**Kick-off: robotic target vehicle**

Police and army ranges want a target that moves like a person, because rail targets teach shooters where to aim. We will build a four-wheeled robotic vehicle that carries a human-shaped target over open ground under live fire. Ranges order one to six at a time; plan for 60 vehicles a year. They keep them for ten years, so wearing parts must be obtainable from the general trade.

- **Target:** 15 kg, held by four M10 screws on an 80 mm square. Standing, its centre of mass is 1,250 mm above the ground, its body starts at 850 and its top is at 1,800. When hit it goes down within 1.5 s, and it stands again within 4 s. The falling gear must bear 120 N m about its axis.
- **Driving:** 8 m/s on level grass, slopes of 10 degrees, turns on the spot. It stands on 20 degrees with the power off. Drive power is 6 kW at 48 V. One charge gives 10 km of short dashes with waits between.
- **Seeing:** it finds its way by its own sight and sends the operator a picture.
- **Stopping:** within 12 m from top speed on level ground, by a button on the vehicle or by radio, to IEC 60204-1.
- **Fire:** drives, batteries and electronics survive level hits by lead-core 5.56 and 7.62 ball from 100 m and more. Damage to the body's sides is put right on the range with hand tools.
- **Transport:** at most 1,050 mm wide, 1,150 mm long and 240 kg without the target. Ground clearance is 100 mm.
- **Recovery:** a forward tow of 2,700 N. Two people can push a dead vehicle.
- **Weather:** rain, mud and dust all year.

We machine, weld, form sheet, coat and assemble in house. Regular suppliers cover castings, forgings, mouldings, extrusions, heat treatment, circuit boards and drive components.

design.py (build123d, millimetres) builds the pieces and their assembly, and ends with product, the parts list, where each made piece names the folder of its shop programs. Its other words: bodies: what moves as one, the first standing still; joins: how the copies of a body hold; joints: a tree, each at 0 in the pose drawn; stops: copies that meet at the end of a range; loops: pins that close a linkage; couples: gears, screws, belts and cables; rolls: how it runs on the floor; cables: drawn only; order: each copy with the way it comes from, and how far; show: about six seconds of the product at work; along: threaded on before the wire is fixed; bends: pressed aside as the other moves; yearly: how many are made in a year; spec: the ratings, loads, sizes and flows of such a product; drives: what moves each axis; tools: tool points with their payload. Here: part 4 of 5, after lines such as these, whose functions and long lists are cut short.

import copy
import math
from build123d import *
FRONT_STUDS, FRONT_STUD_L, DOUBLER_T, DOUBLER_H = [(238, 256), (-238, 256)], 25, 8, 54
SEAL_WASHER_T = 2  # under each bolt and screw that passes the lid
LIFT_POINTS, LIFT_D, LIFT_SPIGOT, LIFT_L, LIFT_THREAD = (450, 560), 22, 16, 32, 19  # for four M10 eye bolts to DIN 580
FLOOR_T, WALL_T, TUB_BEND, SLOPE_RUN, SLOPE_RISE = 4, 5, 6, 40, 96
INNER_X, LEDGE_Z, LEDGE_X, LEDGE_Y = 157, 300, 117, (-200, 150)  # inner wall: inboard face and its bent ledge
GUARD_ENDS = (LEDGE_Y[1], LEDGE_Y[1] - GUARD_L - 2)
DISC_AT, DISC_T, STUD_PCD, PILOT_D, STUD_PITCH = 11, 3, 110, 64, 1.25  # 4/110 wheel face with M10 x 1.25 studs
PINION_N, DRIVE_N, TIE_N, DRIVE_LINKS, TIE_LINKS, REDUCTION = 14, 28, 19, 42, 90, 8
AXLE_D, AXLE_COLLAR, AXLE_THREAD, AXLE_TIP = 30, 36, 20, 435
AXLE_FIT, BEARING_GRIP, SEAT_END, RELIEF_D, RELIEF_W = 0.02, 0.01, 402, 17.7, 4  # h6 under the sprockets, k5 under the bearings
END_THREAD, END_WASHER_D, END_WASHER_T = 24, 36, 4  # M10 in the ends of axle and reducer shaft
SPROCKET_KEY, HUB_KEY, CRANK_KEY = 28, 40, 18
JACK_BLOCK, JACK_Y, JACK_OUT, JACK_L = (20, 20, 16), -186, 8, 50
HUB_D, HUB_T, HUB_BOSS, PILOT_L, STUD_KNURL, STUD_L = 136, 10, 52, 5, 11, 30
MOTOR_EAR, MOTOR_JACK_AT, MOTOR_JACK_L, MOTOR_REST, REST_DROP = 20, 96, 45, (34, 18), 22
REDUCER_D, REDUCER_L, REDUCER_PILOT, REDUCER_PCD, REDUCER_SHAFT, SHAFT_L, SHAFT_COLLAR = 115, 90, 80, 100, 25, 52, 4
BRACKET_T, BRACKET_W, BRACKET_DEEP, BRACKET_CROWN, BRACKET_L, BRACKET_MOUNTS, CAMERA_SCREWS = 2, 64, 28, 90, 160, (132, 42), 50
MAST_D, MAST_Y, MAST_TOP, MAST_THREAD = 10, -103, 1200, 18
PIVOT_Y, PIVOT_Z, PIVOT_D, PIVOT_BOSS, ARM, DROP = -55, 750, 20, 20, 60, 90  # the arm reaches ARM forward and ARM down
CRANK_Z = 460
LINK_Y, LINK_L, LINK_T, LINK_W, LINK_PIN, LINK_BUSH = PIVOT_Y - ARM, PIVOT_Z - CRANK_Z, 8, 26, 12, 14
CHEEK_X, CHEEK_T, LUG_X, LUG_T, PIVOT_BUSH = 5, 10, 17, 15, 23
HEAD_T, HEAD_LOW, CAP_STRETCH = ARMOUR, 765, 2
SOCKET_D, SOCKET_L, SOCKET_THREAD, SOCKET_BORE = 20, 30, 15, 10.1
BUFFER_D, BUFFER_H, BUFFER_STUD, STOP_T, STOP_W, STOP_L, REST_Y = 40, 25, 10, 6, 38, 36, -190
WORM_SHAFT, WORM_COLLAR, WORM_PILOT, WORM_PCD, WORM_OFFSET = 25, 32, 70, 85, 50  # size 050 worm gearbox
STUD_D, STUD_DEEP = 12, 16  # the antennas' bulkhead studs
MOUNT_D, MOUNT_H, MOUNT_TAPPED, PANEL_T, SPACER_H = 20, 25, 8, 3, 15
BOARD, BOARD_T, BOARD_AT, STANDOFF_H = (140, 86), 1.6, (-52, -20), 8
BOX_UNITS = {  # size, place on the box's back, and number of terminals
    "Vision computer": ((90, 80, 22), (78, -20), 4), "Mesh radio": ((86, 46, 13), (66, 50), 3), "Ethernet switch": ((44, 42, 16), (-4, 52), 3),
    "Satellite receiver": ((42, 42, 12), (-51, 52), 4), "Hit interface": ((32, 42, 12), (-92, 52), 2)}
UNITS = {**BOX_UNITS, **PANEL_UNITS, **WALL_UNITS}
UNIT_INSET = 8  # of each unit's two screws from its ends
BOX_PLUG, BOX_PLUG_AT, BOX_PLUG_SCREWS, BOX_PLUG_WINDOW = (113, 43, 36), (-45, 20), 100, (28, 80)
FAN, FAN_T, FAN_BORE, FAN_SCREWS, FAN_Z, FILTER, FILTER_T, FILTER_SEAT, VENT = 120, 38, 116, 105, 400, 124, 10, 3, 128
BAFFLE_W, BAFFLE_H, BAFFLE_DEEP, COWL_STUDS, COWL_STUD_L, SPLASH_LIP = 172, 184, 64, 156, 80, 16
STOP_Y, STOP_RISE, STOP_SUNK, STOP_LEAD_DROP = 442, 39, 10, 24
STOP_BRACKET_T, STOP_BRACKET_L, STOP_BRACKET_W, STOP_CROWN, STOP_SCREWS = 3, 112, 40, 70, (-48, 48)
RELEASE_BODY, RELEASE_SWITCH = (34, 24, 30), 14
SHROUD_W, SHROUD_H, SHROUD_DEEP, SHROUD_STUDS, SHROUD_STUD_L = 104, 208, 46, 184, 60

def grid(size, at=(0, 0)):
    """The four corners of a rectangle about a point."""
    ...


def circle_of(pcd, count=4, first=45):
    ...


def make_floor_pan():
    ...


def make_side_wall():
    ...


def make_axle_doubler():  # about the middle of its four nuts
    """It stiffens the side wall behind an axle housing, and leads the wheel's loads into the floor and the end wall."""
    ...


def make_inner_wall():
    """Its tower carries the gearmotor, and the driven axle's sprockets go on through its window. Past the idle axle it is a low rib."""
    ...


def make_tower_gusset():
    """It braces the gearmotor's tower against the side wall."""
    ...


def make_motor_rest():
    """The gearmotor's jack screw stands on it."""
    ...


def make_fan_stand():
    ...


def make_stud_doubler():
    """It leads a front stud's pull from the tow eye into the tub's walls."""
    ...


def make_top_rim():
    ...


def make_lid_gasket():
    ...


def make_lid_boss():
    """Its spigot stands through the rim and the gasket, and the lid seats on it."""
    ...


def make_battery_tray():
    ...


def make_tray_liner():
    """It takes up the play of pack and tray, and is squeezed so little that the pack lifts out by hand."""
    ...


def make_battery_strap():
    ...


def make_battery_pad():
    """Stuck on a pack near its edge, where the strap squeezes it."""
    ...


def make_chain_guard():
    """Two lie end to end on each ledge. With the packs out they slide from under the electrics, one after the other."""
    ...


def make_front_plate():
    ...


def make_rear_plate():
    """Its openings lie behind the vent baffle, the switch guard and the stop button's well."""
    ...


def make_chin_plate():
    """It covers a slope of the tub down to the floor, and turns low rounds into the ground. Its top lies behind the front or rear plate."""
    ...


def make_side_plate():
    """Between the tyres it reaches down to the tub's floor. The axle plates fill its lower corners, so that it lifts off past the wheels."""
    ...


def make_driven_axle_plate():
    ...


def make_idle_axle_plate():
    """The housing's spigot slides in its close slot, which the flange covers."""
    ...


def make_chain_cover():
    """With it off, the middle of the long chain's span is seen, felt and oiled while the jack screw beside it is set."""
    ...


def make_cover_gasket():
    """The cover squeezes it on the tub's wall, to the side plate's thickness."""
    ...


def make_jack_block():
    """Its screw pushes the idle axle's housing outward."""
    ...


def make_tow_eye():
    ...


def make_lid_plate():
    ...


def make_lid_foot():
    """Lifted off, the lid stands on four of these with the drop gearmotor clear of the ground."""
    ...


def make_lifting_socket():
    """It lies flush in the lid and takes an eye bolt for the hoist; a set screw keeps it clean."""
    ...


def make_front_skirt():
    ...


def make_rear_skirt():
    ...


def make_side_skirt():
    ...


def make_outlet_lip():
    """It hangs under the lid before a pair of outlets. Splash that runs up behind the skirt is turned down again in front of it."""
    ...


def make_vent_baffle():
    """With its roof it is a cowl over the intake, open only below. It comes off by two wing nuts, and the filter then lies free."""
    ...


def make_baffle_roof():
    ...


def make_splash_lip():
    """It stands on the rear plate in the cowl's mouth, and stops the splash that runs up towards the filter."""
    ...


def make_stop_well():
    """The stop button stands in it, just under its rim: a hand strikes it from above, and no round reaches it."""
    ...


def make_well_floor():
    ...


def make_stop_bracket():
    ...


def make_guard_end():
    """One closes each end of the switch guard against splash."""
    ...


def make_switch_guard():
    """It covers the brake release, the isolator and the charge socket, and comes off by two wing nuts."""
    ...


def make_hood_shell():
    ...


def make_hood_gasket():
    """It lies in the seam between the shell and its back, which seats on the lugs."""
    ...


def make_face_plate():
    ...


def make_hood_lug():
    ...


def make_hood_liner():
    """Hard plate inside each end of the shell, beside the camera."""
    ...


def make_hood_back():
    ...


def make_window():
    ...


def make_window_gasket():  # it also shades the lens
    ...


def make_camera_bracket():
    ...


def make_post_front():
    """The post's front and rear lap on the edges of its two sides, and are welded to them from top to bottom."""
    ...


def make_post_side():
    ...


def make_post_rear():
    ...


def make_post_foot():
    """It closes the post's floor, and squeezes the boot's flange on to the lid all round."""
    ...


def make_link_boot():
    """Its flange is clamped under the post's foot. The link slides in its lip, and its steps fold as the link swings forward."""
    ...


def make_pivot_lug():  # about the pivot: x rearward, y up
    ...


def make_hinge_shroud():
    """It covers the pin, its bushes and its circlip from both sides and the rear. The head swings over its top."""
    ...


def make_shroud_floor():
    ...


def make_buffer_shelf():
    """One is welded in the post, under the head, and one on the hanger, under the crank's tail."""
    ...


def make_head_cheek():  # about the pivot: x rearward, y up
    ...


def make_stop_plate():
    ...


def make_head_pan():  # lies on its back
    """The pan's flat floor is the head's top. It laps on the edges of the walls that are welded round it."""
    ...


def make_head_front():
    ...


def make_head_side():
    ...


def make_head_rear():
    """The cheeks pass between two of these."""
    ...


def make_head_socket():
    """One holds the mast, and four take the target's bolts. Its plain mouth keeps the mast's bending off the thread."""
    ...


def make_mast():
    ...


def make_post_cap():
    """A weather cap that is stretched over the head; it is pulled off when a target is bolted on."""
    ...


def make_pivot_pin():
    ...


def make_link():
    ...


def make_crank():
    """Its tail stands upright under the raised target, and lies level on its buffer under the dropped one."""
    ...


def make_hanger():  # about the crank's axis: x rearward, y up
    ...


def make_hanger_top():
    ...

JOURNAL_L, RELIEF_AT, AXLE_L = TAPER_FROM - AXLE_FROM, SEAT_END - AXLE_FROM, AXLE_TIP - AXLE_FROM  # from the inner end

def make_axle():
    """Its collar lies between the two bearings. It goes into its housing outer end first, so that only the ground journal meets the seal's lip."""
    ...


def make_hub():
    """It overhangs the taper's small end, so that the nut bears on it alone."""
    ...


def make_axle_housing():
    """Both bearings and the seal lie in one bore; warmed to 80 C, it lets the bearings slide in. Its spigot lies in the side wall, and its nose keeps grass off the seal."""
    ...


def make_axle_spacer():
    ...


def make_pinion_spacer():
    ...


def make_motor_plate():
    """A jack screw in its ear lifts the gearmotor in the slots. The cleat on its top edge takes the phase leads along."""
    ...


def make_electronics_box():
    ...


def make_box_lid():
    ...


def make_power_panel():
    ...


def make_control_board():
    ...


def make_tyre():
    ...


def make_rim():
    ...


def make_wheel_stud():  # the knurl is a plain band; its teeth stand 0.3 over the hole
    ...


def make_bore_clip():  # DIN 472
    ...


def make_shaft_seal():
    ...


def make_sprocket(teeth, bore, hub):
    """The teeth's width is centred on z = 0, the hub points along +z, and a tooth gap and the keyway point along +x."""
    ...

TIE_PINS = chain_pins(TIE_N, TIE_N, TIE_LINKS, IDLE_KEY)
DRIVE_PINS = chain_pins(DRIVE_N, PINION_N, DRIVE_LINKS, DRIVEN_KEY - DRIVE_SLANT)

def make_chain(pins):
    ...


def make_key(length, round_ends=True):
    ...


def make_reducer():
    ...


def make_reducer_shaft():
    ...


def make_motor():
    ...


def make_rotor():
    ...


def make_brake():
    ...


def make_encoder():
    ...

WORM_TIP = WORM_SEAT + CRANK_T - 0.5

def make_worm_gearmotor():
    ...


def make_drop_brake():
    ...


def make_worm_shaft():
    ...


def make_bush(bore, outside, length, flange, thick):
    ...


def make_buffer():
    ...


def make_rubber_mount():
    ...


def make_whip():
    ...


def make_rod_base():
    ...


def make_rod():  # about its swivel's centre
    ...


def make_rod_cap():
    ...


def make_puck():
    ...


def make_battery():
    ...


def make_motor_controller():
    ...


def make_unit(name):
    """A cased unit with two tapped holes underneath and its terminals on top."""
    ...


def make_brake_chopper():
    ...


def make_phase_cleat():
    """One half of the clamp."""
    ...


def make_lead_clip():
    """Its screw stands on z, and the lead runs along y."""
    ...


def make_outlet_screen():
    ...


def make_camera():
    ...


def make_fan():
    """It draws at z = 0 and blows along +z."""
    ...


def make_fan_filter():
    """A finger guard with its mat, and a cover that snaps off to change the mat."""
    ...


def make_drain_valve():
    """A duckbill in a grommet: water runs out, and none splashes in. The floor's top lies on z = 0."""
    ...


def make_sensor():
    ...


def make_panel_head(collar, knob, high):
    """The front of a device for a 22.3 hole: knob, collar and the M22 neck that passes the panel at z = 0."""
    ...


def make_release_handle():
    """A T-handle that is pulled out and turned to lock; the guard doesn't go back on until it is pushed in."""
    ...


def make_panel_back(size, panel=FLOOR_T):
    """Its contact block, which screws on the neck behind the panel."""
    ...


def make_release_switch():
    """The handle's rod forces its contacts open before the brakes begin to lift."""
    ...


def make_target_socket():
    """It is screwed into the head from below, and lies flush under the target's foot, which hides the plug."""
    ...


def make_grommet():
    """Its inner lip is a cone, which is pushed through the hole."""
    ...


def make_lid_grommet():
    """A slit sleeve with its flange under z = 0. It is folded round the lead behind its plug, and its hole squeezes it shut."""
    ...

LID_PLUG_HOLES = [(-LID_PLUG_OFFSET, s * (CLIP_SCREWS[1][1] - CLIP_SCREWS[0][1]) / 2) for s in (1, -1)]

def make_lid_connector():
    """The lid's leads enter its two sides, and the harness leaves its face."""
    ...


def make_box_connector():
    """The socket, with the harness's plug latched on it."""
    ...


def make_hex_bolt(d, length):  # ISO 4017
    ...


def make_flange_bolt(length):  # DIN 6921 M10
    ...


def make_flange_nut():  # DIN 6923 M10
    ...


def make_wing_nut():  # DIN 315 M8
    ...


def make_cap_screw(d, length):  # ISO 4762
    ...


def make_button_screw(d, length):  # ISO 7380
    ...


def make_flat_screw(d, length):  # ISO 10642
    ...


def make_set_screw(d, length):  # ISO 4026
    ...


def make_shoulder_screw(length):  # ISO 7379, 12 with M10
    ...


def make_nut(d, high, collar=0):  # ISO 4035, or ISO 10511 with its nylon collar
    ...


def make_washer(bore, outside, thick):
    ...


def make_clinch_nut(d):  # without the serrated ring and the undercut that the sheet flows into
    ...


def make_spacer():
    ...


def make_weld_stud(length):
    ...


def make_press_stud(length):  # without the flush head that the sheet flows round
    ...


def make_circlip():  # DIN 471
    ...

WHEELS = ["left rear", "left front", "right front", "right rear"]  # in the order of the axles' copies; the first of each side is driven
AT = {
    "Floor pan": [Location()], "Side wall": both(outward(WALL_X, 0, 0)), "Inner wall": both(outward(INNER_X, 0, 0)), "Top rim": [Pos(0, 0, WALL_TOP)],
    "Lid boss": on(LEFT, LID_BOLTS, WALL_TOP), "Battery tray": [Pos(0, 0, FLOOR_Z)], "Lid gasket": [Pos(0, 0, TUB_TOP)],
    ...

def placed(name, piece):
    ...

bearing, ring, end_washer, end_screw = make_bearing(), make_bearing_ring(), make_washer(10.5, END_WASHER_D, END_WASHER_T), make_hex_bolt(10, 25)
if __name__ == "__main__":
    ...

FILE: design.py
    clinch_m8, clinch_m10, button_m8, mount = make_clinch_nut(8), make_clinch_nut(10), make_button_screw(8, 20), make_rubber_mount()
    assembly = Compound(children=[
        *placed("Floor pan", make_floor_pan()),  # Floor pan
        *placed("Side wall", make_side_wall()),  # Side wall
        *placed("Inner wall", make_inner_wall()),  # Inner wall
        *placed("Top rim", make_top_rim()),  # Top rim
        *placed("Stud doubler", make_stud_doubler()),  # Stud doubler
        *placed("Axle doubler", make_axle_doubler()),  # Axle doubler
        *placed("Tower gusset", make_tower_gusset()),  # Tower gusset
        *placed("Motor rest", make_motor_rest()),  # Motor rest
        *placed("Fan stand", make_fan_stand()),  # Fan stand
        *placed("Drain valve", make_drain_valve()),  # Drain valve
        *placed("Lid boss", make_lid_boss()),  # Lid boss
        *placed("Battery tray", make_battery_tray()),  # Battery tray
        *placed("Lid gasket", make_lid_gasket()),  # Lid gasket
        *placed("Wall nut", clinch_m8),  # Wall nut
        *placed("Pan nut", clinch_m8),  # Pan nut
        *placed("Chin nut", clinch_m8),  # Chin nut
        *placed("Housing nut", clinch_m10),  # Housing nut
        *placed("Tower nut", clinch_m10),  # Tower nut
        *placed("Ledge nut", make_clinch_nut(6)),  # Ledge nut
        *placed("Axle housing", make_axle_housing()),  # Axle housing
        *placed("Outer bearing", bearing),  # Outer bearing
        *placed("Inner bearing", bearing),  # Inner bearing
        *placed("Outer bearing ring", ring),  # Outer bearing ring
        *placed("Inner bearing ring", ring),  # Inner bearing ring
        *placed("Bore clip", make_bore_clip()),  # Bore clip
        *placed("Shaft seal", make_shaft_seal()),  # Shaft seal
        *placed("Housing bolt", make_flange_bolt(40)),  # Housing bolt
        *placed("Axle", make_axle()),  # Axle
        *placed("Axle spacer", make_axle_spacer()),  # Axle spacer
        *placed("Sprocket key", make_key(SPROCKET_KEY, round_ends=False)),  # Sprocket key
        *placed("Tie sprocket", make_sprocket(TIE_N, AXLE_D, 62)),  # Tie sprocket
        *placed("Drive sprocket", make_sprocket(DRIVE_N, AXLE_D, 62)),  # Drive sprocket
        *placed("End washer", end_washer),  # End washer
        *placed("End screw", end_screw),  # End screw
        *placed("Tie chain", make_chain(TIE_PINS)),  # Tie chain
        *placed("Drive chain", make_chain(DRIVE_PINS)),  # Drive chain
        *placed("Jack block", make_jack_block()),  # Jack block
        *placed("Jack screw", make_set_screw(8, JACK_L)),  # Jack screw
        *placed("Chain guard", make_chain_guard()),  # Chain guard
        *placed("Guard screw", make_cap_screw(6, 16)),  # Guard screw
        *placed("Reducer", make_reducer()),  # Reducer
        *placed("Reducer shaft", make_reducer_shaft()),  # Reducer shaft
        *placed("Motor", make_motor()),  # Motor
        *placed("Motor rotor", make_rotor()),  # Motor rotor
        *placed("Motor brake", make_brake()),  # Motor brake
        *placed("Motor encoder", make_encoder()),  # Motor encoder
        *placed("Motor plate", make_motor_plate()),  # Motor plate
        *placed("Reducer screw", make_cap_screw(10, 25)),  # Reducer screw
        *placed("Pinion", make_sprocket(PINION_N, REDUCER_SHAFT, 52)),  # Pinion
        *placed("Pinion key", make_key(SPROCKET_KEY, round_ends=False)),  # Pinion key
        *placed("Pinion spacer", make_pinion_spacer()),  # Pinion spacer
        *placed("Pinion washer", end_washer),  # Pinion washer
        *placed("Pinion screw", end_screw),  # Pinion screw
        *placed("Motor bolt", make_flange_bolt(25)),  # Motor bolt
        *placed("Motor jack screw", make_set_screw(6, MOTOR_JACK_L)),  # Motor jack screw
        *placed("Phase cleat", make_phase_cleat()),  # Phase cleat
        *placed("Cleat screw", make_cap_screw(6, 35)),  # Cleat screw
        *placed("Hub", make_hub()),  # Hub
        *placed("Hub key", make_key(HUB_KEY)),  # Hub key
        *placed("Wheel stud", make_wheel_stud()),  # Wheel stud
        *placed("Axle washer", make_washer(21, 37, 3)),  # Axle washer
        *placed("Axle nut", make_nut(20, 18, 6)),  # Axle nut
        *placed("Wheel nut", make_flange_nut()),  # Wheel nut
        *placed("Rim", make_rim()),  # Rim
        *placed("Tyre", make_tyre()),  # Tyre
        *placed("Front plate", make_front_plate()),  # Front plate
        *placed("Rear plate", make_rear_plate()),  # Rear plate
        *placed("Side plate", make_side_plate()),  # Side plate
        *placed("Driven axle plate", make_driven_axle_plate()),  # Driven axle plate
        *placed("Idle axle plate", make_idle_axle_plate()),  # Idle axle plate
        *placed("Chain cover", make_chain_cover()),  # Chain cover
        *placed("Cover gasket", make_cover_gasket()),  # Cover gasket
        *placed("Cover screw", make_button_screw(8, 25)),  # Cover screw
        *placed("Tow eye", make_tow_eye()),  # Tow eye
        *placed("Front stud", make_weld_stud(FRONT_STUD_L)),  # Front stud
        *placed("Front washer", make_washer(8.4, 24, 2)),  # Front washer
        *placed("Front nut", make_nut(8, 6.8, 2.4)),  # Front nut
        *placed("Front screw", button_m8),  # Front screw
        *placed("Side screw", button_m8),  # Side screw
        *placed("Rear screw", button_m8),  # Rear screw
        *placed("Chin plate", make_chin_plate()),  # Chin plate
        *placed("Chin screw", make_button_screw(8, 16)),  # Chin screw
        *placed("Vent baffle", make_vent_baffle()),  # Vent baffle
        *placed("Baffle roof", make_baffle_roof()),  # Baffle roof
        *placed("Cowl stud", make_weld_stud(COWL_STUD_L)),  # Cowl stud
        *placed("Splash lip", make_splash_lip()),  # Splash lip
        *placed("Stop well", make_stop_well()),  # Stop well
        *placed("Well floor", make_well_floor()),  # Well floor
        *placed("Stop bracket", make_stop_bracket()),  # Stop bracket
        *placed("Stop bracket screw", make_button_screw(6, 10)),  # Stop bracket screw
        *placed("Switch guard", make_switch_guard()),  # Switch guard
        *placed("Guard end", make_guard_end()),  # Guard end
        *placed("Guard stud", make_weld_stud(SHROUD_STUD_L)),  # Guard stud
        *placed("Wing nut", make_wing_nut()),  # Wing nut
        *placed("Battery", make_battery()),  # Battery
        *placed("Battery strap", make_battery_strap()),  # Battery strap
        *placed("Tray liner", make_tray_liner()),  # Tray liner
        *placed("Battery pad", make_battery_pad()),  # Battery pad
        *placed("Strap screw", make_cap_screw(6, 16)),  # Strap screw
        *placed("Motor controller", make_motor_controller()),  # Motor controller
        *placed("Controller stud", make_press_stud(25)),  # Controller stud
        *placed("Controller nut", make_nut(5, 4.7, 1.5)),  # Controller nut
        *placed("Wall screw", make_flat_screw(6, 12)),  # Wall screw
        *placed("Electronics box", make_electronics_box()),  # Electronics box
        *placed("Box mount", mount),  # Box mount
        *placed("Box mount screw", make_button_screw(6, 8)),  # Box mount screw
        *placed("Box nut", make_clinch_nut(4)),  # Box nut
        *placed("Box lid", make_box_lid()),  # Box lid
        *placed("Box lid screw", make_button_screw(4, 8)),  # Box lid screw
        *placed("Box connector", make_box_connector()),  # Box connector
        *placed("Connector screw", make_button_screw(4, 8)),  # Connector screw
        *placed("Grommet", make_grommet()),  # Grommet
        *placed("Board standoff", make_washer(3, 4.2, STANDOFF_H)),  # Board standoff
        *placed("Control board", make_control_board()),  # Control board
        *placed("Board screw", make_button_screw(3, 6)),  # Board screw
        *placed("Vision computer", make_unit("Vision computer")),  # Vision computer
        *placed("Mesh radio", make_unit("Mesh radio")),  # Mesh radio
        *placed("Ethernet switch", make_unit("Ethernet switch")),  # Ethernet switch
        *placed("Satellite receiver", make_unit("Satellite receiver")),  # Satellite receiver
        *placed("Hit interface", make_unit("Hit interface")),  # Hit interface
        *placed("Box unit screw", make_button_screw(3, 8)),  # Box unit screw
        *placed("Power panel", make_power_panel()),  # Power panel
        *placed("Panel spacer", make_spacer()),  # Panel spacer
        *placed("Panel screw", make_button_screw(6, 10)),  # Panel screw
        *placed("Main fuse", make_unit("Main fuse")),  # Main fuse
        *placed("Contactor", make_unit("Contactor")),  # Contactor
        *placed("Plus busbar", make_unit("Plus busbar")),  # Plus busbar
        *placed("Minus busbar", make_unit("Minus busbar")),  # Minus busbar
        *placed("Converter 24", make_unit("Converter 24")),  # Converter 24
        *placed("Converter 12", make_unit("Converter 12")),  # Converter 12
        *placed("Drop driver", make_unit("Drop driver")),  # Drop driver
        *placed("Safety relay", make_unit("Safety relay")),  # Safety relay
        *placed("Panel unit screw", make_button_screw(4, 8)),  # Panel unit screw
        *placed("Brake chopper", make_brake_chopper()),  # Brake chopper
        *placed("Chopper stud", make_press_stud(16)),  # Chopper stud
        *placed("Chopper nut", make_nut(5, 4.7, 1.5)),  # Chopper nut
        *placed("Fan", make_fan()),  # Fan
        *placed("Fan filter", make_fan_filter()),  # Fan filter
        *placed("Fan screw", make_button_screw(4, 16)),  # Fan screw
        *placed("Stand screw", make_button_screw(4, 8)),  # Stand screw
        *placed("Outlet screen", make_outlet_screen()),  # Outlet screen
        *placed("Release handle", make_release_handle()),  # Release handle
        *placed("Release body", make_panel_back(RELEASE_BODY)),  # Release body
        *placed("Release switch", make_release_switch()),  # Release switch
        *placed("Stop button", make_panel_head(29.5, 40, STOP_RISE)),  # Stop button
        *placed("Stop contacts", make_panel_back((20, 38, 33), STOP_BRACKET_T)),  # Stop contacts
        *placed("Stop grommet", make_lid_grommet()),  # Stop grommet
        *placed("Isolator knob", make_panel_head(44, 46, 36)),  # Isolator knob
        *placed("Isolator body", make_panel_back((52, 52, 36))),  # Isolator body
        *placed("Charge socket", make_panel_head(36, 38, 31)),  # Charge socket
        *placed("Charge socket back", make_panel_back((26, 26, 25))),  # Charge socket back
        *placed("Lid plate", make_lid_plate()),  # Lid plate
        *placed("Front skirt", make_front_skirt()),  # Front skirt
        *placed("Rear skirt", make_rear_skirt()),  # Rear skirt
        *placed("Side skirt", make_side_skirt()),  # Side skirt
        *placed("Outlet lip", make_outlet_lip()),  # Outlet lip
        *placed("Lid foot", make_lid_foot()),  # Lid foot
        *placed("Lifting socket", make_lifting_socket()),  # Lifting socket
        *placed("Socket plug", make_set_screw(10, 10)),  # Socket plug
        *placed("Lid washer", make_washer(20, 30, SEAL_WASHER_T)),  # Lid washer
        *placed("Lid bolt", make_hex_bolt(20, 40)),  # Lid bolt
        *placed("Whip antenna", make_whip()),  # Whip antenna
        *placed("Rod antenna base", make_rod_base()),  # Rod antenna base
        *placed("Blue rod antenna", make_rod()),  # Blue rod antenna
        *placed("White rod antenna", make_rod()),  # White rod antenna
        *placed("Rod antenna cap", make_rod_cap()),  # Rod antenna cap
        *placed("Satellite antenna", make_puck()),  # Satellite antenna
        *placed("Antenna nut", make_nut(12, 6)),  # Antenna nut
        *placed("Lid grommet", make_lid_grommet()),  # Lid grommet
        *placed("Clip washer", make_washer(6, 12, SEAL_WASHER_T)),  # Clip washer
        *placed("Clip screw", make_button_screw(6, 16)),  # Clip screw
        *placed("Lid connector", make_lid_connector()),  # Lid connector
        *placed("Hood shell", make_hood_shell()),  # Hood shell
        *placed("Face plate", make_face_plate()),  # Face plate
        *placed("Hood liner", make_hood_liner()),  # Hood liner
        *placed("Hood lug", make_hood_lug()),  # Hood lug
        *placed("Hood back", make_hood_back()),  # Hood back
        *placed("Hood gasket", make_hood_gasket()),  # Hood gasket
        *placed("Window gasket", make_window_gasket()),  # Window gasket
        *placed("Window", make_window()),  # Window
        *placed("Hood back screw", make_button_screw(6, 12)),  # Hood back screw
        *placed("Hood screw", make_flat_screw(6, 12)),  # Hood screw
        *placed("Camera mount", mount),  # Camera mount
        *placed("Camera mount screw", make_button_screw(6, 12)),  # Camera mount screw
        *placed("Camera bracket", make_camera_bracket()),  # Camera bracket
        *placed("Bracket screw", make_button_screw(6, 8)),  # Bracket screw
        *placed("Stereo camera", make_camera()),  # Stereo camera
        *placed("Camera screw", make_button_screw(4, 8)),  # Camera screw
        *placed("Post front", make_post_front()),  # Post front
        *placed("Post rear", make_post_rear()),  # Post rear
        *placed("Post side", make_post_side()),  # Post side
        *placed("Post foot", make_post_foot()),  # Post foot
        *placed("Post bolt", make_hex_bolt(10, 25)),  # Post bolt
        *placed("Pivot lug", make_pivot_lug()),  # Pivot lug
        *placed("Pivot bush", make_bush(PIVOT_D, PIVOT_BUSH, 16.5, 30, 1.5)),  # Pivot bush
        *placed("Hinge shroud", make_hinge_shroud()),  # Hinge shroud

        *placed("Shroud floor", make_shroud_floor()),  # Shroud floor
        *placed("Shroud screw", make_button_screw(6, 16)),  # Shroud screw
        *placed("Buffer shelf", make_buffer_shelf()),  # Buffer shelf
        *placed("Buffer", make_buffer()),  # Buffer
        *placed("Link boot", make_link_boot()),  # Link boot
        *placed("Target socket", make_target_socket()),  # Target socket
        *placed("Lead clip", make_lead_clip()),  # Lead clip
        *placed("Lead clip screw", make_button_screw(4, 10)),  # Lead clip screw
        *placed("Head pan", make_head_pan()),  # Head pan
        *placed("Head front", make_head_front()),  # Head front
        *placed("Head side", make_head_side()),  # Head side
        *placed("Head rear", make_head_rear()),  # Head rear
        *placed("Head cheek", make_head_cheek()),  # Head cheek
        *placed("Stop plate", make_stop_plate()),  # Stop plate
        *placed("Head socket", make_head_socket()),  # Head socket
        *placed("Mast", make_mast()),  # Mast
        *placed("Post cap", make_post_cap()),  # Post cap
        *placed("Pivot pin", make_pivot_pin()),  # Pivot pin
        *placed("Circlip", make_circlip()),  # Circlip
        *placed("Pin set screw", make_set_screw(5, 10)),  # Pin set screw
        *placed("Link", make_link()),  # Link
        *placed("Link bush", make_bush(LINK_PIN, LINK_BUSH, 9, 20, 1)),  # Link bush
        *placed("Head pin", make_shoulder_screw(30)),  # Head pin
        *placed("Head pin nut", make_nut(10, 8.4, 3)),  # Head pin nut
        *placed("Crank pin", make_shoulder_screw(10)),  # Crank pin
        *placed("Hanger top", make_hanger_top()),  # Hanger top
        *placed("Hanger", make_hanger()),  # Hanger
        *placed("Drop gearmotor", make_worm_gearmotor()),  # Drop gearmotor
        *placed("Drop brake", make_drop_brake()),  # Drop brake
        *placed("Drop shaft", make_worm_shaft()),  # Drop shaft
        *placed("Gearmotor screw", button_m8),  # Gearmotor screw
        *placed("Crank", make_crank()),  # Crank
        *placed("Crank key", make_key(CRANK_KEY, round_ends=False)),  # Crank key
        *placed("Crank washer", make_washer(8.4, 32, 4)),  # Crank washer
        *placed("Crank screw", make_cap_screw(8, 20)),  # Crank screw
        *placed("Drop sensor", make_sensor()),  # Drop sensor
        *placed("Sensor screw", make_flat_screw(3, 10)),  # Sensor screw
    ])


# ================================================================ the product
def each(*names):
    return [f"{name}-{k + 1}" for name in names for k in range(len(AT[name]))]


def share(part, parts, *names):
    """The copies of these pieces that belong to one of so many equal parts: a side of two, or an axle of four."""
    return [one for name in names for n in [len(AT[name]) // parts] for one in each(name)[part * n:(part + 1) * n]]


def made(name, material, finish, **more):
    return {name: {"folder": name.lower().replace(" ", "_"), "material": material, "finish": finish, **more}}


def bought(name, what, material, finish, grams, threads=(), **more):
    return {name: {"bought": what, "material": material, "finish": finish, "grams": grams, **({"threads": list(threads)} if threads else {}), **more}}


def standard(what, *names, **more):
    return {name: {"bought": what, **more} for name in names}


COARSE = {3: 0.5, 4: 0.7, 5: 0.8, 6: 1, 8: 1.25, 10: 1.5, 20: 2.5}


def thread(d, start, end, male=False, pitch=None):
    return {"male": male, "d": d, "pitch": pitch or COARSE[d], "from": list(start), "to": list(end)}


def tapped(d, points, start, end):
    return [thread(d, (x, y, start), (x, y, end)) for x, y in points]


def unit(name, what, finish, grams):
    size, screw = UNITS[name][0], 3 if name in BOX_UNITS else 4
    return bought(name, what, "aluminium and plastic case", finish, grams, tapped(screw, [(s * (size[0] / 2 - UNIT_INSET), 0) for s in (1, -1)], 0, 7))


def sprocket(name, teeth, bore, grams):
    return bought(name, f"sprocket 10B-1, {teeth} teeth, hardened, bore {bore}, keyway 8", "steel C45", "steel", grams)


def key(name, length, form="A"):
    return bought(name, f"{'square-ended ' * (form == 'B')}parallel key DIN6885 {form} 8 x 7 x {length}, steel C45", "steel C45", "bright steel", round(0.42 * length))


def panel_device(front, back, what, finish, grams, panel=FLOOR_T, material="PA6"):
    return {**bought(front, what, material, finish, grams, [thread(22, (0, 0, -13), (0, 0, 0), True, 1.5)]),
            **bought(back, what, material, "dark grey plastic", 2 * grams, [thread(22, (0, 0, -panel), (0, 0, -panel - 10), pitch=1.5)])}


def flange_bolt(name, length):
    return bought(name, f"hexagon flange bolt DIN 6921 M10 x {length}, class 8.8", "steel", "zinc steel", round(16 + 0.5 * length), [thread(10, (0, 0, -3), (0, 0, -length), True)])


def weld_stud(name, length):
    return bought(name, f"weld stud M8 x {length}, ISO 13918 PT, steel 4.8, copper plated", "mild steel S235", "copper plated steel", round(0.33 * length), [thread(8, (0, 0, 2), (0, 0, length), True)])


ALUMINIUM, HARD, STEEL = "aluminium 5052-H32", "wear steel 450 HB", "structural steel S355"
OLIVE, BLACK = "#5a6647 paint", "#1c1d18 paint"
BEARING = "deep groove ball bearing 6206-2RS, 30 x 62 x 16"
GEARMOTOR = ("brushless planetary gear motor 48 V 3 kW, 6.7 N m up to 4300 rpm and on to 6000 rpm by field weakening, 20 N m peak, 8:1 reducer, "
             "with 8 N m 24 V spring brake and its cable release, Hall sensors and encoder")
WORM_UNIT = "brushless worm gear motor 48 V 150 W, 2.6 N m up to 550 rpm, 900 rpm unloaded, 60:1 gearbox size 050, with 2 N m spring brake and slip clutch set to 120 N m"
WHEEL = "ATV wheel: tyre 18x7-8, foam filled, on an 8 x 5 rim, 4/110"
RELEASE = "pull-and-twist locking T-handle for two Bowden cables, for a 22 mm hole, with a positively opened switch, 2 NC contacts 24 V 3 A"
ROD_ANTENNA = "2.4 GHz rod antenna on a swivel bulkhead base M12, 50 ohm"
STUD_THREAD = [thread(STUD_D, (0, 0, -STUD_DEEP), (0, 0, 0), True, 1)]
MOUNT_THREADS = tapped(6, [(0, 0)], 0, MOUNT_TAPPED) + tapped(6, [(0, 0)], MOUNT_H, MOUNT_H - MOUNT_TAPPED)
FAN_THREADS = [hole for face, way in ((0, 1), (FAN_T, -1)) for hole in tapped(4, grid((FAN_SCREWS, FAN_SCREWS)), face, face + 12 * way)]
PIN_THREAD = [thread(10, (0, 0, -3), (0, 0, -16), True)]

PIECES = {}
for entry in [
    *[made(name, ALUMINIUM, BLACK) for name in ("Floor pan", "Side wall", "Inner wall", "Top rim", "Battery tray", "Axle doubler", "Tower gusset", "Motor rest", "Fan stand")],
    made("Lid boss", "aluminium 6061-T6", BLACK),
    made("Stud doubler", "aluminium 5083-H111", BLACK),  # it keeps its yield beside the welds
    *[made(name, HARD, OLIVE) for name in ("Front plate", "Rear plate", "Side plate", "Lid plate", "Front skirt", "Rear skirt", "Side skirt",
                                           "Driven axle plate", "Idle axle plate", "Chain cover", "Outlet lip", "Vent baffle", "Baffle roof", "Splash lip",
                                           "Stop well", "Well floor", "Switch guard", "Guard end", "Face plate", "Hood liner", "Hood back")],
    *[made(name, HARD, BLACK) for name in ("Chin plate", "Post front", "Post rear", "Post side", "Head pan", "Head front", "Head side", "Head rear", "Hinge shroud", "Shroud floor")],
    *[made(name, STEEL, OLIVE) for name in ("Tow eye", "Hood shell", "Hood lug", "Jack block", "Lid foot")], made("Lifting socket", STEEL, OLIVE, threads=tapped(10, [(0, 0)], 0, -LIFT_THREAD)),
    *[made(name, STEEL, BLACK) for name in ("Post foot", "Pivot lug", "Buffer shelf", "Head cheek", "Stop plate", "Hanger", "Hanger top")],
    made("Head socket", STEEL, BLACK, threads=tapped(10, [(0, 0)], SOCKET_THREAD, 0)),
    made("Mast", "alloy steel 42CrMo4", "#efece0 paint", threads=[thread(10, (0, 0, 0), (0, 0, MAST_THREAD), True)]),  # from quenched and tempered bar
    *[made(name, STEEL, "zinc steel") for name in ("Link", "Crank", "Battery strap", "Axle spacer", "Pinion spacer")], made("Pivot pin", "stainless steel 303", "stainless steel"),
    *[made(name, ALUMINIUM, "aluminium") for name in ("Chain guard", "Electronics box", "Box lid", "Power panel")], made("Stop bracket", ALUMINIUM, "yellow paint"),
    made("Camera bracket", ALUMINIUM, "black anodised aluminium"),
    made("Motor plate", "aluminium 6061-T6", "aluminium"), made("Axle housing", "aluminium 6061-T6", "black anodised aluminium"),
    made("Axle", "alloy steel 42CrMo4", "zinc steel", threads=[thread(AXLE_THREAD, (0, 0, AXLE_L), (0, 0, RELIEF_AT + RELIEF_W), True, 1.5), *tapped(10, [(0, 0)], 0, END_THREAD)]),  # from quenched and tempered bar
    made("Hub", "steel C45", "zinc steel"), made("Window", "PC", "clear"), made("Control board", "FR4", "green"),
    *[made(name, "foam", "black foam") for name in ("Lid gasket", "Cover gasket", "Hood gasket", "Battery pad", "Tray liner")],  # closed-cell EPDM sponge
    *[made(name, "rubber EPDM", "black rubber") for name in ("Link boot", "Window gasket")], made("Post cap", "rubber EPDM", "#14161a plastic"),
    # wheels and drives
    bought("Tyre", WHEEL, "rubber NR", "#6b645a rubber", 8000), bought("Rim", WHEEL, "aluminium", "#b3a892 paint", 1550),
    bought("Wheel stud", "wheel stud M10 x 1.25 x 30, knurled 11, class 10.9", "steel", "zinc steel", 26, [thread(10, (0, 0, 0), (0, 0, STUD_L - HUB_T), True, STUD_PITCH)]),
    bought("Wheel nut", "flanged wheel nut M10 x 1.25, DIN 6923, class 10", "steel", "zinc steel", 12, [thread(10, (0, 0, 0), (0, 0, 10), pitch=STUD_PITCH)]),
    *[bought(f"{row} bearing{part}", BEARING, "bearing steel 100Cr6", "bright steel", grams) for row in ("Outer", "Inner") for part, grams in (("", 135), (" ring", 65))],
    bought("Bore clip", "bore circlip DIN 472 62 x 2, groove 65 x 2.15", "spring steel", "blackened spring steel", 11, flexible=True),
    bought("Shaft seal", "rotary shaft seal 30 x 47 x 7, type AS, nbr", "rubber", "black rubber", 16),
    sprocket("Tie sprocket", TIE_N, AXLE_D, 780), sprocket("Drive sprocket", DRIVE_N, AXLE_D, 1380), sprocket("Pinion", PINION_N, REDUCER_SHAFT, 470),
    bought("Tie chain", f"roller chain 10B-1, simplex, {TIE_LINKS} pitches", "steel", "grey steel", 1350), bought("Drive chain", f"roller chain 10B-1, simplex, {DRIVE_LINKS} pitches", "steel", "grey steel", 630),
    key("Sprocket key", SPROCKET_KEY, "B"), key("Hub key", HUB_KEY), key("Pinion key", SPROCKET_KEY, "B"), key("Crank key", CRANK_KEY, "B"),
    bought("Reducer", GEARMOTOR, "steel", "grey steel", 3600, tapped(10, circle_of(REDUCER_PCD), 0, -16)),
    bought("Reducer shaft", GEARMOTOR, "steel", "bright steel", 800, tapped(10, [(0, 0)], SHAFT_L, SHAFT_L - END_THREAD)),
    bought("Motor", GEARMOTOR, "aluminium", "black paint", 4600), bought("Motor rotor", GEARMOTOR, "steel", "steel", 2200),
    bought("Motor brake", GEARMOTOR, "steel", "zinc steel", 1500), bought("Motor encoder", GEARMOTOR, "aluminium", "black plastic", 150),
    bought("Drop gearmotor", WORM_UNIT, "aluminium", "blue paint", 5200, tapped(8, circle_of(WORM_PCD), 0, -16)), bought("Drop brake", WORM_UNIT, "steel", "zinc steel", 650),
    bought("Drop shaft", WORM_UNIT, "steel", "bright steel", 600, tapped(8, [(0, 0)], WORM_TIP, WORM_TIP - 18)),
    bought("Pivot bush", "flanged plain bush 20 x 23 x 16.5, flange 30, plastic", "filled pa6 with solid lubricant", "dark grey plastic", 3),
    bought("Link bush", "flanged plain bush 12 x 14 x 9, flange 20, plastic", "filled pa6 with solid lubricant", "dark grey plastic", 1),
    bought("Head pin", "shoulder screw 12 x 30, M10, ISO 7379, 12.9", "alloy steel 12.9", "blackened steel", 49, PIN_THREAD),
    bought("Crank pin", "shoulder screw 12 x 10, M10, ISO 7379, 12.9", "alloy steel 12.9", "blackened steel", 31, PIN_THREAD),
    bought("Circlip", "shaft circlip DIN 471 20 x 1.2, groove 19 x 1.3", "spring steel", "blackened spring steel", 1.3, flexible=True),
    bought("Buffer", "rubber buffer 40 x 25, stud M8 x 10", "rubber NR", "black rubber", 58, [thread(8, (0, 0, 0), (0, 0, -BUFFER_STUD), True)]),
    *[bought(name, "rubber buffer mount 20 x 25 M6, two tapped holes", "rubber between steel plates", "black rubber", 19, MOUNT_THREADS) for name in ("Box mount", "Camera mount")],
    # electrics
    bought("Battery", "LiFePO4 battery pack 48 V 30 Ah, 150 A peak, with BMS protection, thermistor and sunk carrying handle", "ABS case", "dark blue plastic", 14000),
    bought("Motor controller", "brushless motor controller 48 V, 80 A rated, 220 A peak, CAN, regenerative, with a quick-stop input", "aluminium", "grey paint", 1400),
    bought("Phase cleat", "half of a triple cable clamp for 8 mm cables, two M6 screws", "PA6", "black plastic", 15),
    bought("Lead clip", "rubber-lined P-clip 5 x 12, screw M4", "steel", "zinc steel", 4),
    bought("Outlet screen", "framed vent screen 184 x 27, woven mesh of 1.6 aperture, 72 % open", "stainless steel 304", "stainless steel", 14),
    unit("Vision computer", "vision computer 12 V 25 W with heat sink, USB 3 and Ethernet", "black anodised aluminium", 350), unit("Mesh radio", "mesh radio 2.4 GHz 12 V 8 W, two antennas, Ethernet", "aluminium", 102),
    unit("Ethernet switch", "Ethernet switch 12 V 1 W, with power over Ethernet", "black plastic", 40), unit("Satellite receiver", "satellite receiver for two antennas with correction link, 5 V 1 W", "red plastic", 35),
    unit("Hit interface", "hit counter interface for a sensing target, 5 V 0.5 W", "grey plastic", 30),
    unit("Main fuse", "fuse holder with bolt-down time-lag fuse 175 A 80 V", "black plastic", 140), unit("Contactor", "contactor 48 V 300 A, coil 24 V 4 W, with precharge", "black plastic", 430),
    unit("Plus busbar", "busbar block 300 A, four M8 studs, red", "red plastic", 160), unit("Minus busbar", "busbar block 300 A, six M8 studs, black", "black plastic", 160),
    unit("Converter 24", "fused DC converter 48 V to 24 V 10 A", "aluminium", 380), unit("Converter 12", "fused DC converter 48 V to 12 V 5 A", "aluminium", 110),
    unit("Drop driver", "fused brushless motor driver 48 V, 5 A rated, 15 A peak, CAN, with brake output", "black plastic", 70),
    unit("Safety relay", "two-channel safety relay 24 V 6 A, with instant contacts, contacts delayed by 2.5 s and a wireless stop receiver", "yellow plastic", 190),
    bought("Brake chopper", "braking chopper 48 V with its resistor of 0.25 ohm, switching at 57 V, 13 kW for 2 s, fused", "aluminium and plastic case", "aluminium", 1100),
    bought("Fan", "axial fan 120 x 120 x 38, 24 V 6.7 W, 185 m3/h", "PBT-GF30", "black plastic", 304, FAN_THREADS),
    bought("Fan filter", "filter guard for a 120 mm fan, with mat and snap-on cover", "ABS", "black plastic", 45),
    bought("Drain valve", "duckbill drain valve in a push-in grommet, hole 12, for a 4 mm panel", "rubber EPDM", "black rubber", 1),
    panel_device("Stop button", "Stop contacts", "sealed emergency stop switch with a 40 mm mushroom, for a 3 mm panel, 2 NC contacts", "red plastic", 25, STOP_BRACKET_T),
    panel_device("Release handle", "Release body", RELEASE, "yellow plastic", 50, material="zinc"), bought("Release switch", RELEASE, "PA6", "red plastic", 20),
    panel_device("Isolator knob", "Isolator body", "battery isolator switch 48 V 300 A for a 22 mm hole", "red plastic", 90),
    panel_device("Charge socket", "Charge socket back", "charge socket 60 V 25 A, keyed, fused, with sealing cap", "black plastic", 25),
    bought("Stereo camera", "stereo camera, 166 mm base, USB 3, 5 V 2 W", "aluminium", "black anodised aluminium", 260, tapped(4, [(CAMERA_SCREWS / 2, 0), (-CAMERA_SCREWS / 2, 0)], 0, 8)),
    bought("Drop sensor", "inductive proximity switch, flat 28 x 14 x 5.5, range 4 mm, 24 V, PNP", "PBT-GF30", "yellow plastic", 10),
    bought("Target socket", "sealed keyed socket, 8 pins, rear mount, thread M16 x 1.5, 30 V 2 A", "brass, nickel plated", "nickel", 22, [thread(16, (0, 0, HEAD_T), (0, 0, 0), True, 1.5)]),
    bought("Whip antenna", "900 MHz whip antenna on a bulkhead stud M12, 50 ohm", "steel in plastic", "black plastic", 40, STUD_THREAD),
    bought("Rod antenna base", ROD_ANTENNA, "brass", "nickel", 20, STUD_THREAD), bought("Rod antenna cap", ROD_ANTENNA, "PVC", "black plastic", 2),
    bought("Blue rod antenna", ROD_ANTENNA, "glass fibre", "#a9c8e6 plastic", 20), bought("White rod antenna", ROD_ANTENNA, "glass fibre", "white plastic", 20),
    bought("Satellite antenna", "satellite antenna 58 mm, through-hole mount M12, 50 ohm", "ASA", "#2f343d plastic", 70, STUD_THREAD),
    bought("Grommet", "push-in rubber grommet, hole 25, bore 19, for a 2 mm panel", "rubber", "black rubber", 2),
    *[bought(name, "slit rubber sleeve grommet, hole 16, cable 5, 23 long", "rubber EPDM", "black rubber", 5) for name in ("Lid grommet", "Stop grommet")],
    bought("Lid connector", "keyed hybrid connector for the lid's harness: 6 coaxial, USB 3, 5 power and 24 signal contacts", "PBT-GF30", "grey plastic", 150, tapped(6, LID_PLUG_HOLES, 0, 12)),
    bought("Box connector", "keyed hybrid panel connector with locking lever: 6 coaxial, USB 3, 5 power and 24 signal contacts", "PBT-GF30", "grey plastic", 180,
           tapped(4, [(BOX_PLUG_SCREWS / 2, 0), (-BOX_PLUG_SCREWS / 2, 0)], 0, 8)),
    # fasteners
    *[bought(name, "self-clinching nut M8, zinc plated", "steel", "zinc steel", 4, tapped(8, [(0, 0)], 5.5, -0.9)) for name in ("Wall nut", "Pan nut", "Chin nut")],
    *[bought(name, "self-clinching nut M10, zinc plated", "steel", "zinc steel", 10, tapped(10, [(0, 0)], 7.5, -0.9)) for name in ("Housing nut", "Tower nut")],
    weld_stud("Front stud", FRONT_STUD_L), weld_stud("Guard stud", SHROUD_STUD_L), weld_stud("Cowl stud", COWL_STUD_L), flange_bolt("Housing bolt", 40), flange_bolt("Motor bolt", 25),
    bought("Wing nut", "wing nut DIN 315 M8", "steel", "zinc steel", 18, tapped(8, [(0, 0)], 0, 10.4)),
    *[bought(name, "shaft end washer 10.5 x 36 x 4", "steel", "zinc steel", 29) for name in ("End washer", "Pinion washer")],
    bought("Panel spacer", "hexagon standoff M6 x 15, tapped through", "steel", "zinc steel", 7, tapped(6, [(0, 0)], 0, SPACER_H)),
    bought("Front washer", "large or penny washer ISO7093 M8, 24 x 2, zinc steel", "steel", "zinc steel", 6), bought("Crank washer", "shaft end washer 8.4 x 32 x 4", "steel", "zinc steel", 23),
    bought("Lid washer", "steel washer M20, 30 x 2, with a bonded sealing face", "steel", "grey steel", 5), bought("Clip washer", "steel washer M6, 12 x 2, with a bonded sealing face", "steel", "grey steel", 1),
    standard("CLINCH M6", "Ledge nut"), standard("CLINCH M4", "Box nut"), standard("STANDOFF M3x8", "Board standoff"),
    standard("STUD M5x25", "Controller stud"), standard("STUD M5x16", "Chopper stud"), standard("ISO7040 M5", "Controller nut", "Chopper nut"),
    standard("ISO4017 M20x40", "Lid bolt"), standard("ISO4017 M10x25", "Post bolt", "End screw", "Pinion screw"),
    standard("ISO4762 M10x25", "Reducer screw"), standard("ISO4762 M8x20", "Crank screw"),
    standard("ISO4762 M6x16", "Guard screw", "Strap screw"), standard("ISO4762 M6x35", "Cleat screw"), standard("ISO7380 M8x25", "Cover screw", finish="zinc steel"), standard("ISO7380 M4x10", "Lead clip screw"),
    standard("ISO7380 M8x20", "Front screw", "Side screw", "Rear screw", finish="zinc steel"), standard("ISO7380 M8x20", "Gearmotor screw"), standard("ISO7380 M8x16", "Chin screw"),
    standard("ISO7380 M6x16", "Clip screw", "Shroud screw"), standard("ISO7380 M6x12", "Hood back screw", "Camera mount screw"), standard("ISO7380 M6x10", "Panel screw", "Stop bracket screw"),
    standard("ISO7380 M6x8", "Box mount screw", "Bracket screw"), standard("ISO7380 M4x16", "Fan screw"),
    standard("ISO7380 M4x8", "Box lid screw", "Panel unit screw", "Camera screw", "Stand screw", "Connector screw"), standard("ISO7380 M3x8", "Box unit screw"), standard("ISO7380 M3x6", "Board screw"),
    standard("ISO10642 M6x12", "Hood screw", "Wall screw"), standard("ISO10642 M3x10", "Sensor screw"),
    standard("ISO4026 M10x10", "Socket plug", finish=OLIVE), standard("ISO4026 M5x10", "Pin set screw"), standard("ISO4026 M8x50", "Jack screw"), standard("ISO4026 M6x45", "Motor jack screw"),
    standard("ISO10511 M20x1.5", "Axle nut"), standard("ISO7040 M10", "Head pin nut"), standard("ISO7040 M8", "Front nut"), standard("ISO4035 M12x1", "Antenna nut"), standard("ISO7089 M20", "Axle washer"),
]:
    PIECES.update(entry)


def stack(k):
    """What is clamped on an axle's inner end, in the order in which it goes on."""
    last = [f"Axle spacer-{k // 2 + 5}"] if k % 2 else [f"Sprocket key-{k // 2 + 5}", f"Drive sprocket-{k // 2 + 1}"]
    return [f"Axle spacer-{k + 1}", f"Sprocket key-{k + 1}", f"Tie sprocket-{k + 1}", *last, f"End washer-{k + 1}", f"End screw-{k + 1}"]


SIDES = ("left", "right")
BODIES = {
    "hull": ["Floor pan-1"],
    **{f"{wheel} wheel": share(k, 4, "Axle", "Outer bearing ring", "Inner bearing ring", "Hub", "Hub key", "Wheel stud", "Axle washer", "Axle nut", "Wheel nut", "Rim", "Tyre") + stack(k)
       for k, wheel in enumerate(WHEELS)},
    **{f"{side} pinion": share(k, 2, "Reducer shaft", "Pinion", "Pinion key", "Pinion spacer", "Pinion washer", "Pinion screw") for k, side in enumerate(SIDES)},
    **{f"{side} rotor": share(k, 2, "Motor rotor") for k, side in enumerate(SIDES)},
    "head": each("Head pan", "Head front", "Head side", "Head rear", "Head cheek", "Stop plate", "Head socket", "Mast", "Post cap", "Pivot pin", "Circlip", "Pin set screw",
                 "Head pin", "Head pin nut", "Target socket", "Lead clip", "Lead clip screw"),
    "crank": each("Crank", "Drop shaft", "Crank key", "Crank washer", "Crank screw", "Crank pin"),
    "link": each("Link", "Link bush"),
}


def joined(how, first, *others):
    return [[first, other, how] for other in others]


# The welds are MIG fillets, watertight round the tub and the lid; the M8 studs are stud welded.
# Every screw in a tapped hole or clinch nut, and the mast, goes in with medium threadlocker, which is left out
# Sealant beds the axle plates and housings, the hood, and the heads of the screws through the tub's walls and the post's foot; it is left out
JOINS = [
    *joined("weld", "Floor pan-1", *each("Side wall", "Inner wall", "Battery tray", "Top rim", "Stud doubler", "Axle doubler", "Motor rest", "Fan stand")),
    *joined("weld", "Top rim-1", *each("Side wall", "Lid boss")), *joined("weld", "Stud doubler-1", "Axle doubler-2"), *joined("weld", "Stud doubler-2", "Axle doubler-3", "Inner wall-2"),
    *[join for k in (0, 1) for join in joined("weld", f"Side wall-{k + 1}", *share(k, 2, "Axle doubler", "Tower gusset")) + joined("weld", f"Inner wall-{k + 1}", *share(k, 2, "Tower gusset", "Motor rest"))],
    *joined("press", "Floor pan-1", *each("Pan nut", "Chin nut", "Chopper stud", "Stop grommet")), *joined("snap", "Floor pan-1", *each("Drain valve")), *joined("glue", "Floor pan-1", *each("Outlet screen")),
    *joined("glue", "Top rim-1", "Lid gasket-1"), *joined("glue", "Battery tray-1", *each("Tray liner")),
    *[join for k in (0, 1) for join in joined("press", f"Side wall-{k + 1}", *share(k, 2, "Wall nut", "Controller stud")) + joined("press", f"Inner wall-{k + 1}", *share(k, 2, "Ledge nut", "Tower nut"))],
    *[join for k in range(4) for how, piece, parts in (("press", "Axle doubler", ["Housing nut"]), ("press", "Hub", ["Wheel stud"]), ("press", "Axle", ["Inner bearing ring", "Outer bearing ring"]),
                                                       ("press", "Axle housing", ["Shaft seal", "Inner bearing", "Outer bearing"]), ("snap", "Axle housing", ["Bore clip"]))
      for join in joined(how, f"{piece}-{k + 1}", *share(k, 4, *parts))],
    *[join for k in (0, 1) for join in joined("glue", f"Battery-{k + 1}", *share(k, 2, "Battery pad")) + joined("weld", f"Side plate-{k + 1}", f"Jack block-{k + 1}")],
    *joined("weld", "Front plate-1", *each("Tow eye", "Front stud")), *joined("weld", "Rear plate-1", *each("Stop well", "Well floor", "Splash lip", "Guard stud", "Cowl stud")),
    *joined("weld", "Stop well-1", "Well floor-1"), *joined("weld", "Vent baffle-1", "Baffle roof-1"), *joined("weld", "Switch guard-1", *each("Guard end")),
    *[join for k in (1, 2) for join in joined("glue", f"Chain cover-{k}", f"Cover gasket-{k}")], *joined("glue", "Hood back-1", "Hood gasket-1"),
    *joined("weld", "Lid plate-1", *each("Front skirt", "Rear skirt", "Side skirt", "Outlet lip", "Lid foot", "Lifting socket")), *joined("press", "Lid plate-1", *each("Lid grommet")),
    *joined("weld", "Hood shell-1", *each("Face plate", "Hood liner", "Hood lug")), *[join for k in (1, 2) for join in joined("glue", f"Window gasket-{k}", "Face plate-1", f"Window-{k}")],
    *joined("weld", "Post front-1", *each("Post side", "Post foot"), "Buffer shelf-1"), *joined("weld", "Post rear-1", *each("Post side", "Post foot", "Pivot lug")),
    *joined("weld", "Post foot-1", *each("Post side")), *joined("weld", "Hinge shroud-1", "Shroud floor-1"),
    *joined("press", "Pivot lug-1", "Pivot bush-1"), *joined("press", "Pivot lug-2", "Pivot bush-2"), *joined("press", "Link-1", *each("Link bush")),
    *joined("weld", "Head pan-1", *each("Head front", "Head side", "Head rear")), *[join for k in (1, 2) for join in joined("weld", f"Head side-{k}", "Head front-1", f"Head rear-{k}")],
    *joined("weld", "Head pan-1", *each("Head cheek", "Head socket")), *[join for cheek in each("Head cheek") for join in joined("weld", cheek, *each("Stop plate"))],
    *joined("press", "Head pan-1", "Post cap-1"), *joined("snap", "Pivot pin-1", "Circlip-1"), *joined("weld", "Hanger-1", "Hanger top-1", "Buffer shelf-2"),
    *joined("press", "Electronics box-1", *each("Box nut", "Board standoff")), *joined("snap", "Electronics box-1", *each("Grommet")),
    *joined("press", "Blue rod antenna-1", "Rod antenna cap-1"), *joined("press", "White rod antenna-1", "Rod antenna cap-2"),
]


def hinge(name, place, axis=(1, 0, 0), parent="hull", moves=None, **more):
    return {"name": name, "type": "hinge", "on": parent, "moves": moves or name, "at": list(place.position), "axis": list(axis), **more}


JOINTS = [
    *[hinge(f"{wheel} wheel", place) for wheel, place in zip(WHEELS, AT["Tyre"])],
    *[hinge(f"{side} {part}", place) for part in ("pinion", "rotor") for side, place in zip(SIDES, AT["Pinion"])],
    hinge("target drop", Pos(0, PIVOT_Y, PIVOT_Z), (-1, 0, 0), moves="head", range=[0, DROP]),
    hinge("crank", Pos(0, PIVOT_Y, CRANK_Z), (-1, 0, 0)),
    hinge("link", Pos(0, LINK_Y, CRANK_Z - ARM), (-1, 0, 0), "crank"),
]
COUPLES = [couple for k, side in enumerate(SIDES) for driven, idle in [WHEELS[2 * k:2 * k + 2]] for couple in (
    {"follows": f"{idle} wheel", "drive": f"{driven} wheel", "between": [f"Tie sprocket-{2 * k + 2}", f"Tie sprocket-{2 * k + 1}"], "belt": f"Tie chain-{k + 1}"},
    {"follows": f"{side} pinion", "drive": f"{driven} wheel", "ratio": DRIVE_N / PINION_N, "between": [f"Pinion-{k + 1}", f"Drive sprocket-{k + 1}"], "belt": f"Drive chain-{k + 1}"},
    {"follows": f"{side} rotor", "drive": f"{side} pinion", "ratio": REDUCTION, "between": [f"Motor rotor-{k + 1}", f"Reducer shaft-{k + 1}"], "unit": True})]

# A side's motor gives 6.7 N m rated, and 15 N m at its controller's limit of 140 A, through 16:1 at 92 %. At 6000 rpm the vehicle runs at 32.4 km/h.
# Turning on the spot asks 90 N m a side at a friction of 0.5, and 190 at 1. The peak is for that: in speeding up and braking
# the controllers keep to 140 N m a side, at which the wheels stay on the ground with the target up.
# The spring brakes give the same 140 N m, which holds it on 26 degrees. The control board allows 8 m/s on slopes up to 5 degrees, 6 m/s on 10 and 3 m/s on 15, and stops it beyond.
# A stop is made by the motors, on grass in 8 m and 2 s at most, and the brakes close at rest. If the motors fail, the brakes alone, at three quarters of their torque
# and on firm ground, stop it from those speeds in 13, 12 and 7 m, with 5.7, 5 and 2.8 kJ each of the 7.5 that they bear.
# The drop motor gives 2.6 N m rated, through 60:1 at 55 %, and its clutch sets the peak. It raises the target at 55 degrees a second at most, and drops it at 90.
# Its worm doesn't lock itself; the spring brake on its motor holds the head, up to the clutch's torque, whenever the driver is off.
RATIO, GEARING, CLUTCH = REDUCTION * DRIVE_N / PINION_N, 0.92, 120
DRIVES = [*[{"joint": f"{WHEELS[2 * k]} wheel", "by": [f"Motor-{k + 1}", f"Motor rotor-{k + 1}"], "rated": round(6.7 * RATIO * GEARING), "peak": round(15 * RATIO * GEARING),
             "speed": 6000 * 6 / RATIO, "brake": True} for k in (0, 1)],
          {"joint": "target drop", "by": ["Drop gearmotor-1", "Drop shaft-1"], "rated": round(2.6 * 60 * 0.55), "peak": CLUTCH, "speed": 900 * 6 / 60, "brake": True}]


# ---------------------------------------------------------------- order of assembly
def put(copies, *path):
    """One step: the moves lead from the copies' place outward."""
    return {"put": [copies] if isinstance(copies, str) else copies, "path": [list(move) for move in path]}


def group(name, steps, *path):
    return [{"group": name, "steps": steps}, put(f"@{name}", *path)]


def first(copies):
    return {"put": [copies] if isinstance(copies, str) else copies}


def X(mm):
    return (mm, 0, 0)


def Y(mm):
    return (0, mm, 0)


def Z(mm):
    return (0, 0, mm)


def along(name, k, mm):
    """A move along a copy's own axis."""
    return tuple(Plane(AT[name][k]).z_dir * mm)


OUT = Z(480)  # up through the tub's mouth


def tub_steps():
    steps = [first("Floor pan-1"), put(each("Pan nut")[:2], Y(20), OUT), put(each("Pan nut")[2:], Y(-20), OUT), put(each("Chopper stud"), Y(30)),
             *[put(share(k, 2, "Chin nut"), along("Chin nut", 3 * k, 20), OUT) for k in (0, 1)], put(each("Battery tray", "Fan stand"), OUT)]
    for k, s in enumerate((1, -1)):
        doublers = [step for n in (2 * k, 2 * k + 1) for step in group(f"{WHEELS[n]} doubler", [first(f"Axle doubler-{n + 1}"), put(share(n, 4, "Housing nut"), X(-30 * s))], X(-30 * s))]
        steps += group(f"{SIDES[k]} side wall", [first(f"Side wall-{k + 1}"), put(share(k, 2, "Wall nut"), X(-30 * s)), put(share(k, 2, "Controller stud"), X(40 * s)), *doublers], X(60 * s))
        steps += group(f"{SIDES[k]} inner wall", [first(f"Inner wall-{k + 1}"), put(share(k, 2, "Ledge nut"), Z(-15), X(-40 * s)), put(share(k, 2, "Tower nut"), X(30 * s))], OUT)
    return steps + [put(each("Tower gusset", "Motor rest"), OUT), put(each("Stud doubler"), Y(20), OUT), *group("rim", [first("Top rim-1"), put(each("Lid boss"), Z(-40))], Z(60)),
                    put(each("Drain valve"), OUT), put(each("Outlet screen"), Y(3), Z(-27), Y(70), X(-40), OUT)]


def axle_steps(k):
    """The axle, its bearings and its seal are put into their housing on the bench, and that goes into the wall from outside."""
    s = (1, -1)[k // 2]

    def mine(*names):
        return share(k, 4, *names)

    axle = [first(mine("Axle")), put(mine("Inner bearing", "Inner bearing ring"), X(-120 * s)), put(mine("Outer bearing", "Outer bearing ring"), X(120 * s))]
    housing = [first(mine("Axle housing")), put(mine("Shaft seal"), X(-110 * s)), *group(f"{WHEELS[k]} axle", axle, X(-200 * s)), put(mine("Bore clip"), X(-100 * s))]
    inboard = [put(one, X(s * LEDGE_X - AT[name][int(n) - 1].position.X - 14 * s), OUT) for one in stack(k) for name, n in [one.split("-")]]
    return [put(f"{('Driven', 'Idle')[k % 2]} axle plate-{k // 2 + 1}", X(30 * s)), *group(f"{WHEELS[k]} housing", housing, X(130 * s)), put(mine("Housing bolt"), X(170 * s)), *inboard]


def guard_steps(k):
    """The guard by the idle axle goes in first, through the other's place."""
    s = (1, -1)[k]
    near, far = share(k, 2, "Chain guard")
    return [put(far, Y(s * (GUARD_ENDS[0] - GUARD_ENDS[1])), X(-150 * s), OUT), put(near, X(-150 * s), OUT), put(share(k, 2, "Guard screw"), Z(20), X(-40 * s), OUT)]


def gearmotor_steps(k):
    s = (1, -1)[k]

    def mine(*names):
        return share(k, 2, *names)

    gearmotor = [first(mine("Reducer", "Reducer shaft", "Motor", "Motor rotor", "Motor brake", "Motor encoder")), put(mine("Motor plate"), X(70 * s)), put(mine("Reducer screw"), X(60 * s)),
                 put(mine("Pinion spacer"), X(70 * s)), put(mine("Pinion key"), X(50 * s)), put(mine("Pinion"), X(50 * s)), put(mine("Pinion washer"), X(20 * s)), put(mine("Pinion screw"), X(40 * s)),
                 put(mine("Motor jack screw"), Z(120)), *[put(half, Z(30)) for half in mine("Phase cleat")], put(mine("Cleat screw"), Z(50))]
    return [*group(f"{SIDES[k]} gearmotor", gearmotor, OUT), put(mine("Motor bolt"), X(-40 * s), OUT), {"put": mine("Drive chain"), "in_place": "threaded"}]


def wheel_steps(k):
    s = (1, -1)[k // 2]

    def mine(*names):
        return share(k, 4, *names)

    return [put(mine("Hub key"), along("Hub key", k, 20), X(100 * s)), *group(f"{WHEELS[k]} hub", [first(mine("Hub")), put(mine("Wheel stud"), X(-80 * s))], X(100 * s)),
            put(mine("Axle washer"), X(50 * s)), put(mine("Axle nut"), X(50 * s)), put(mine("Rim", "Tyre"), X(200 * s)), put(mine("Wheel nut"), X(100 * s))]
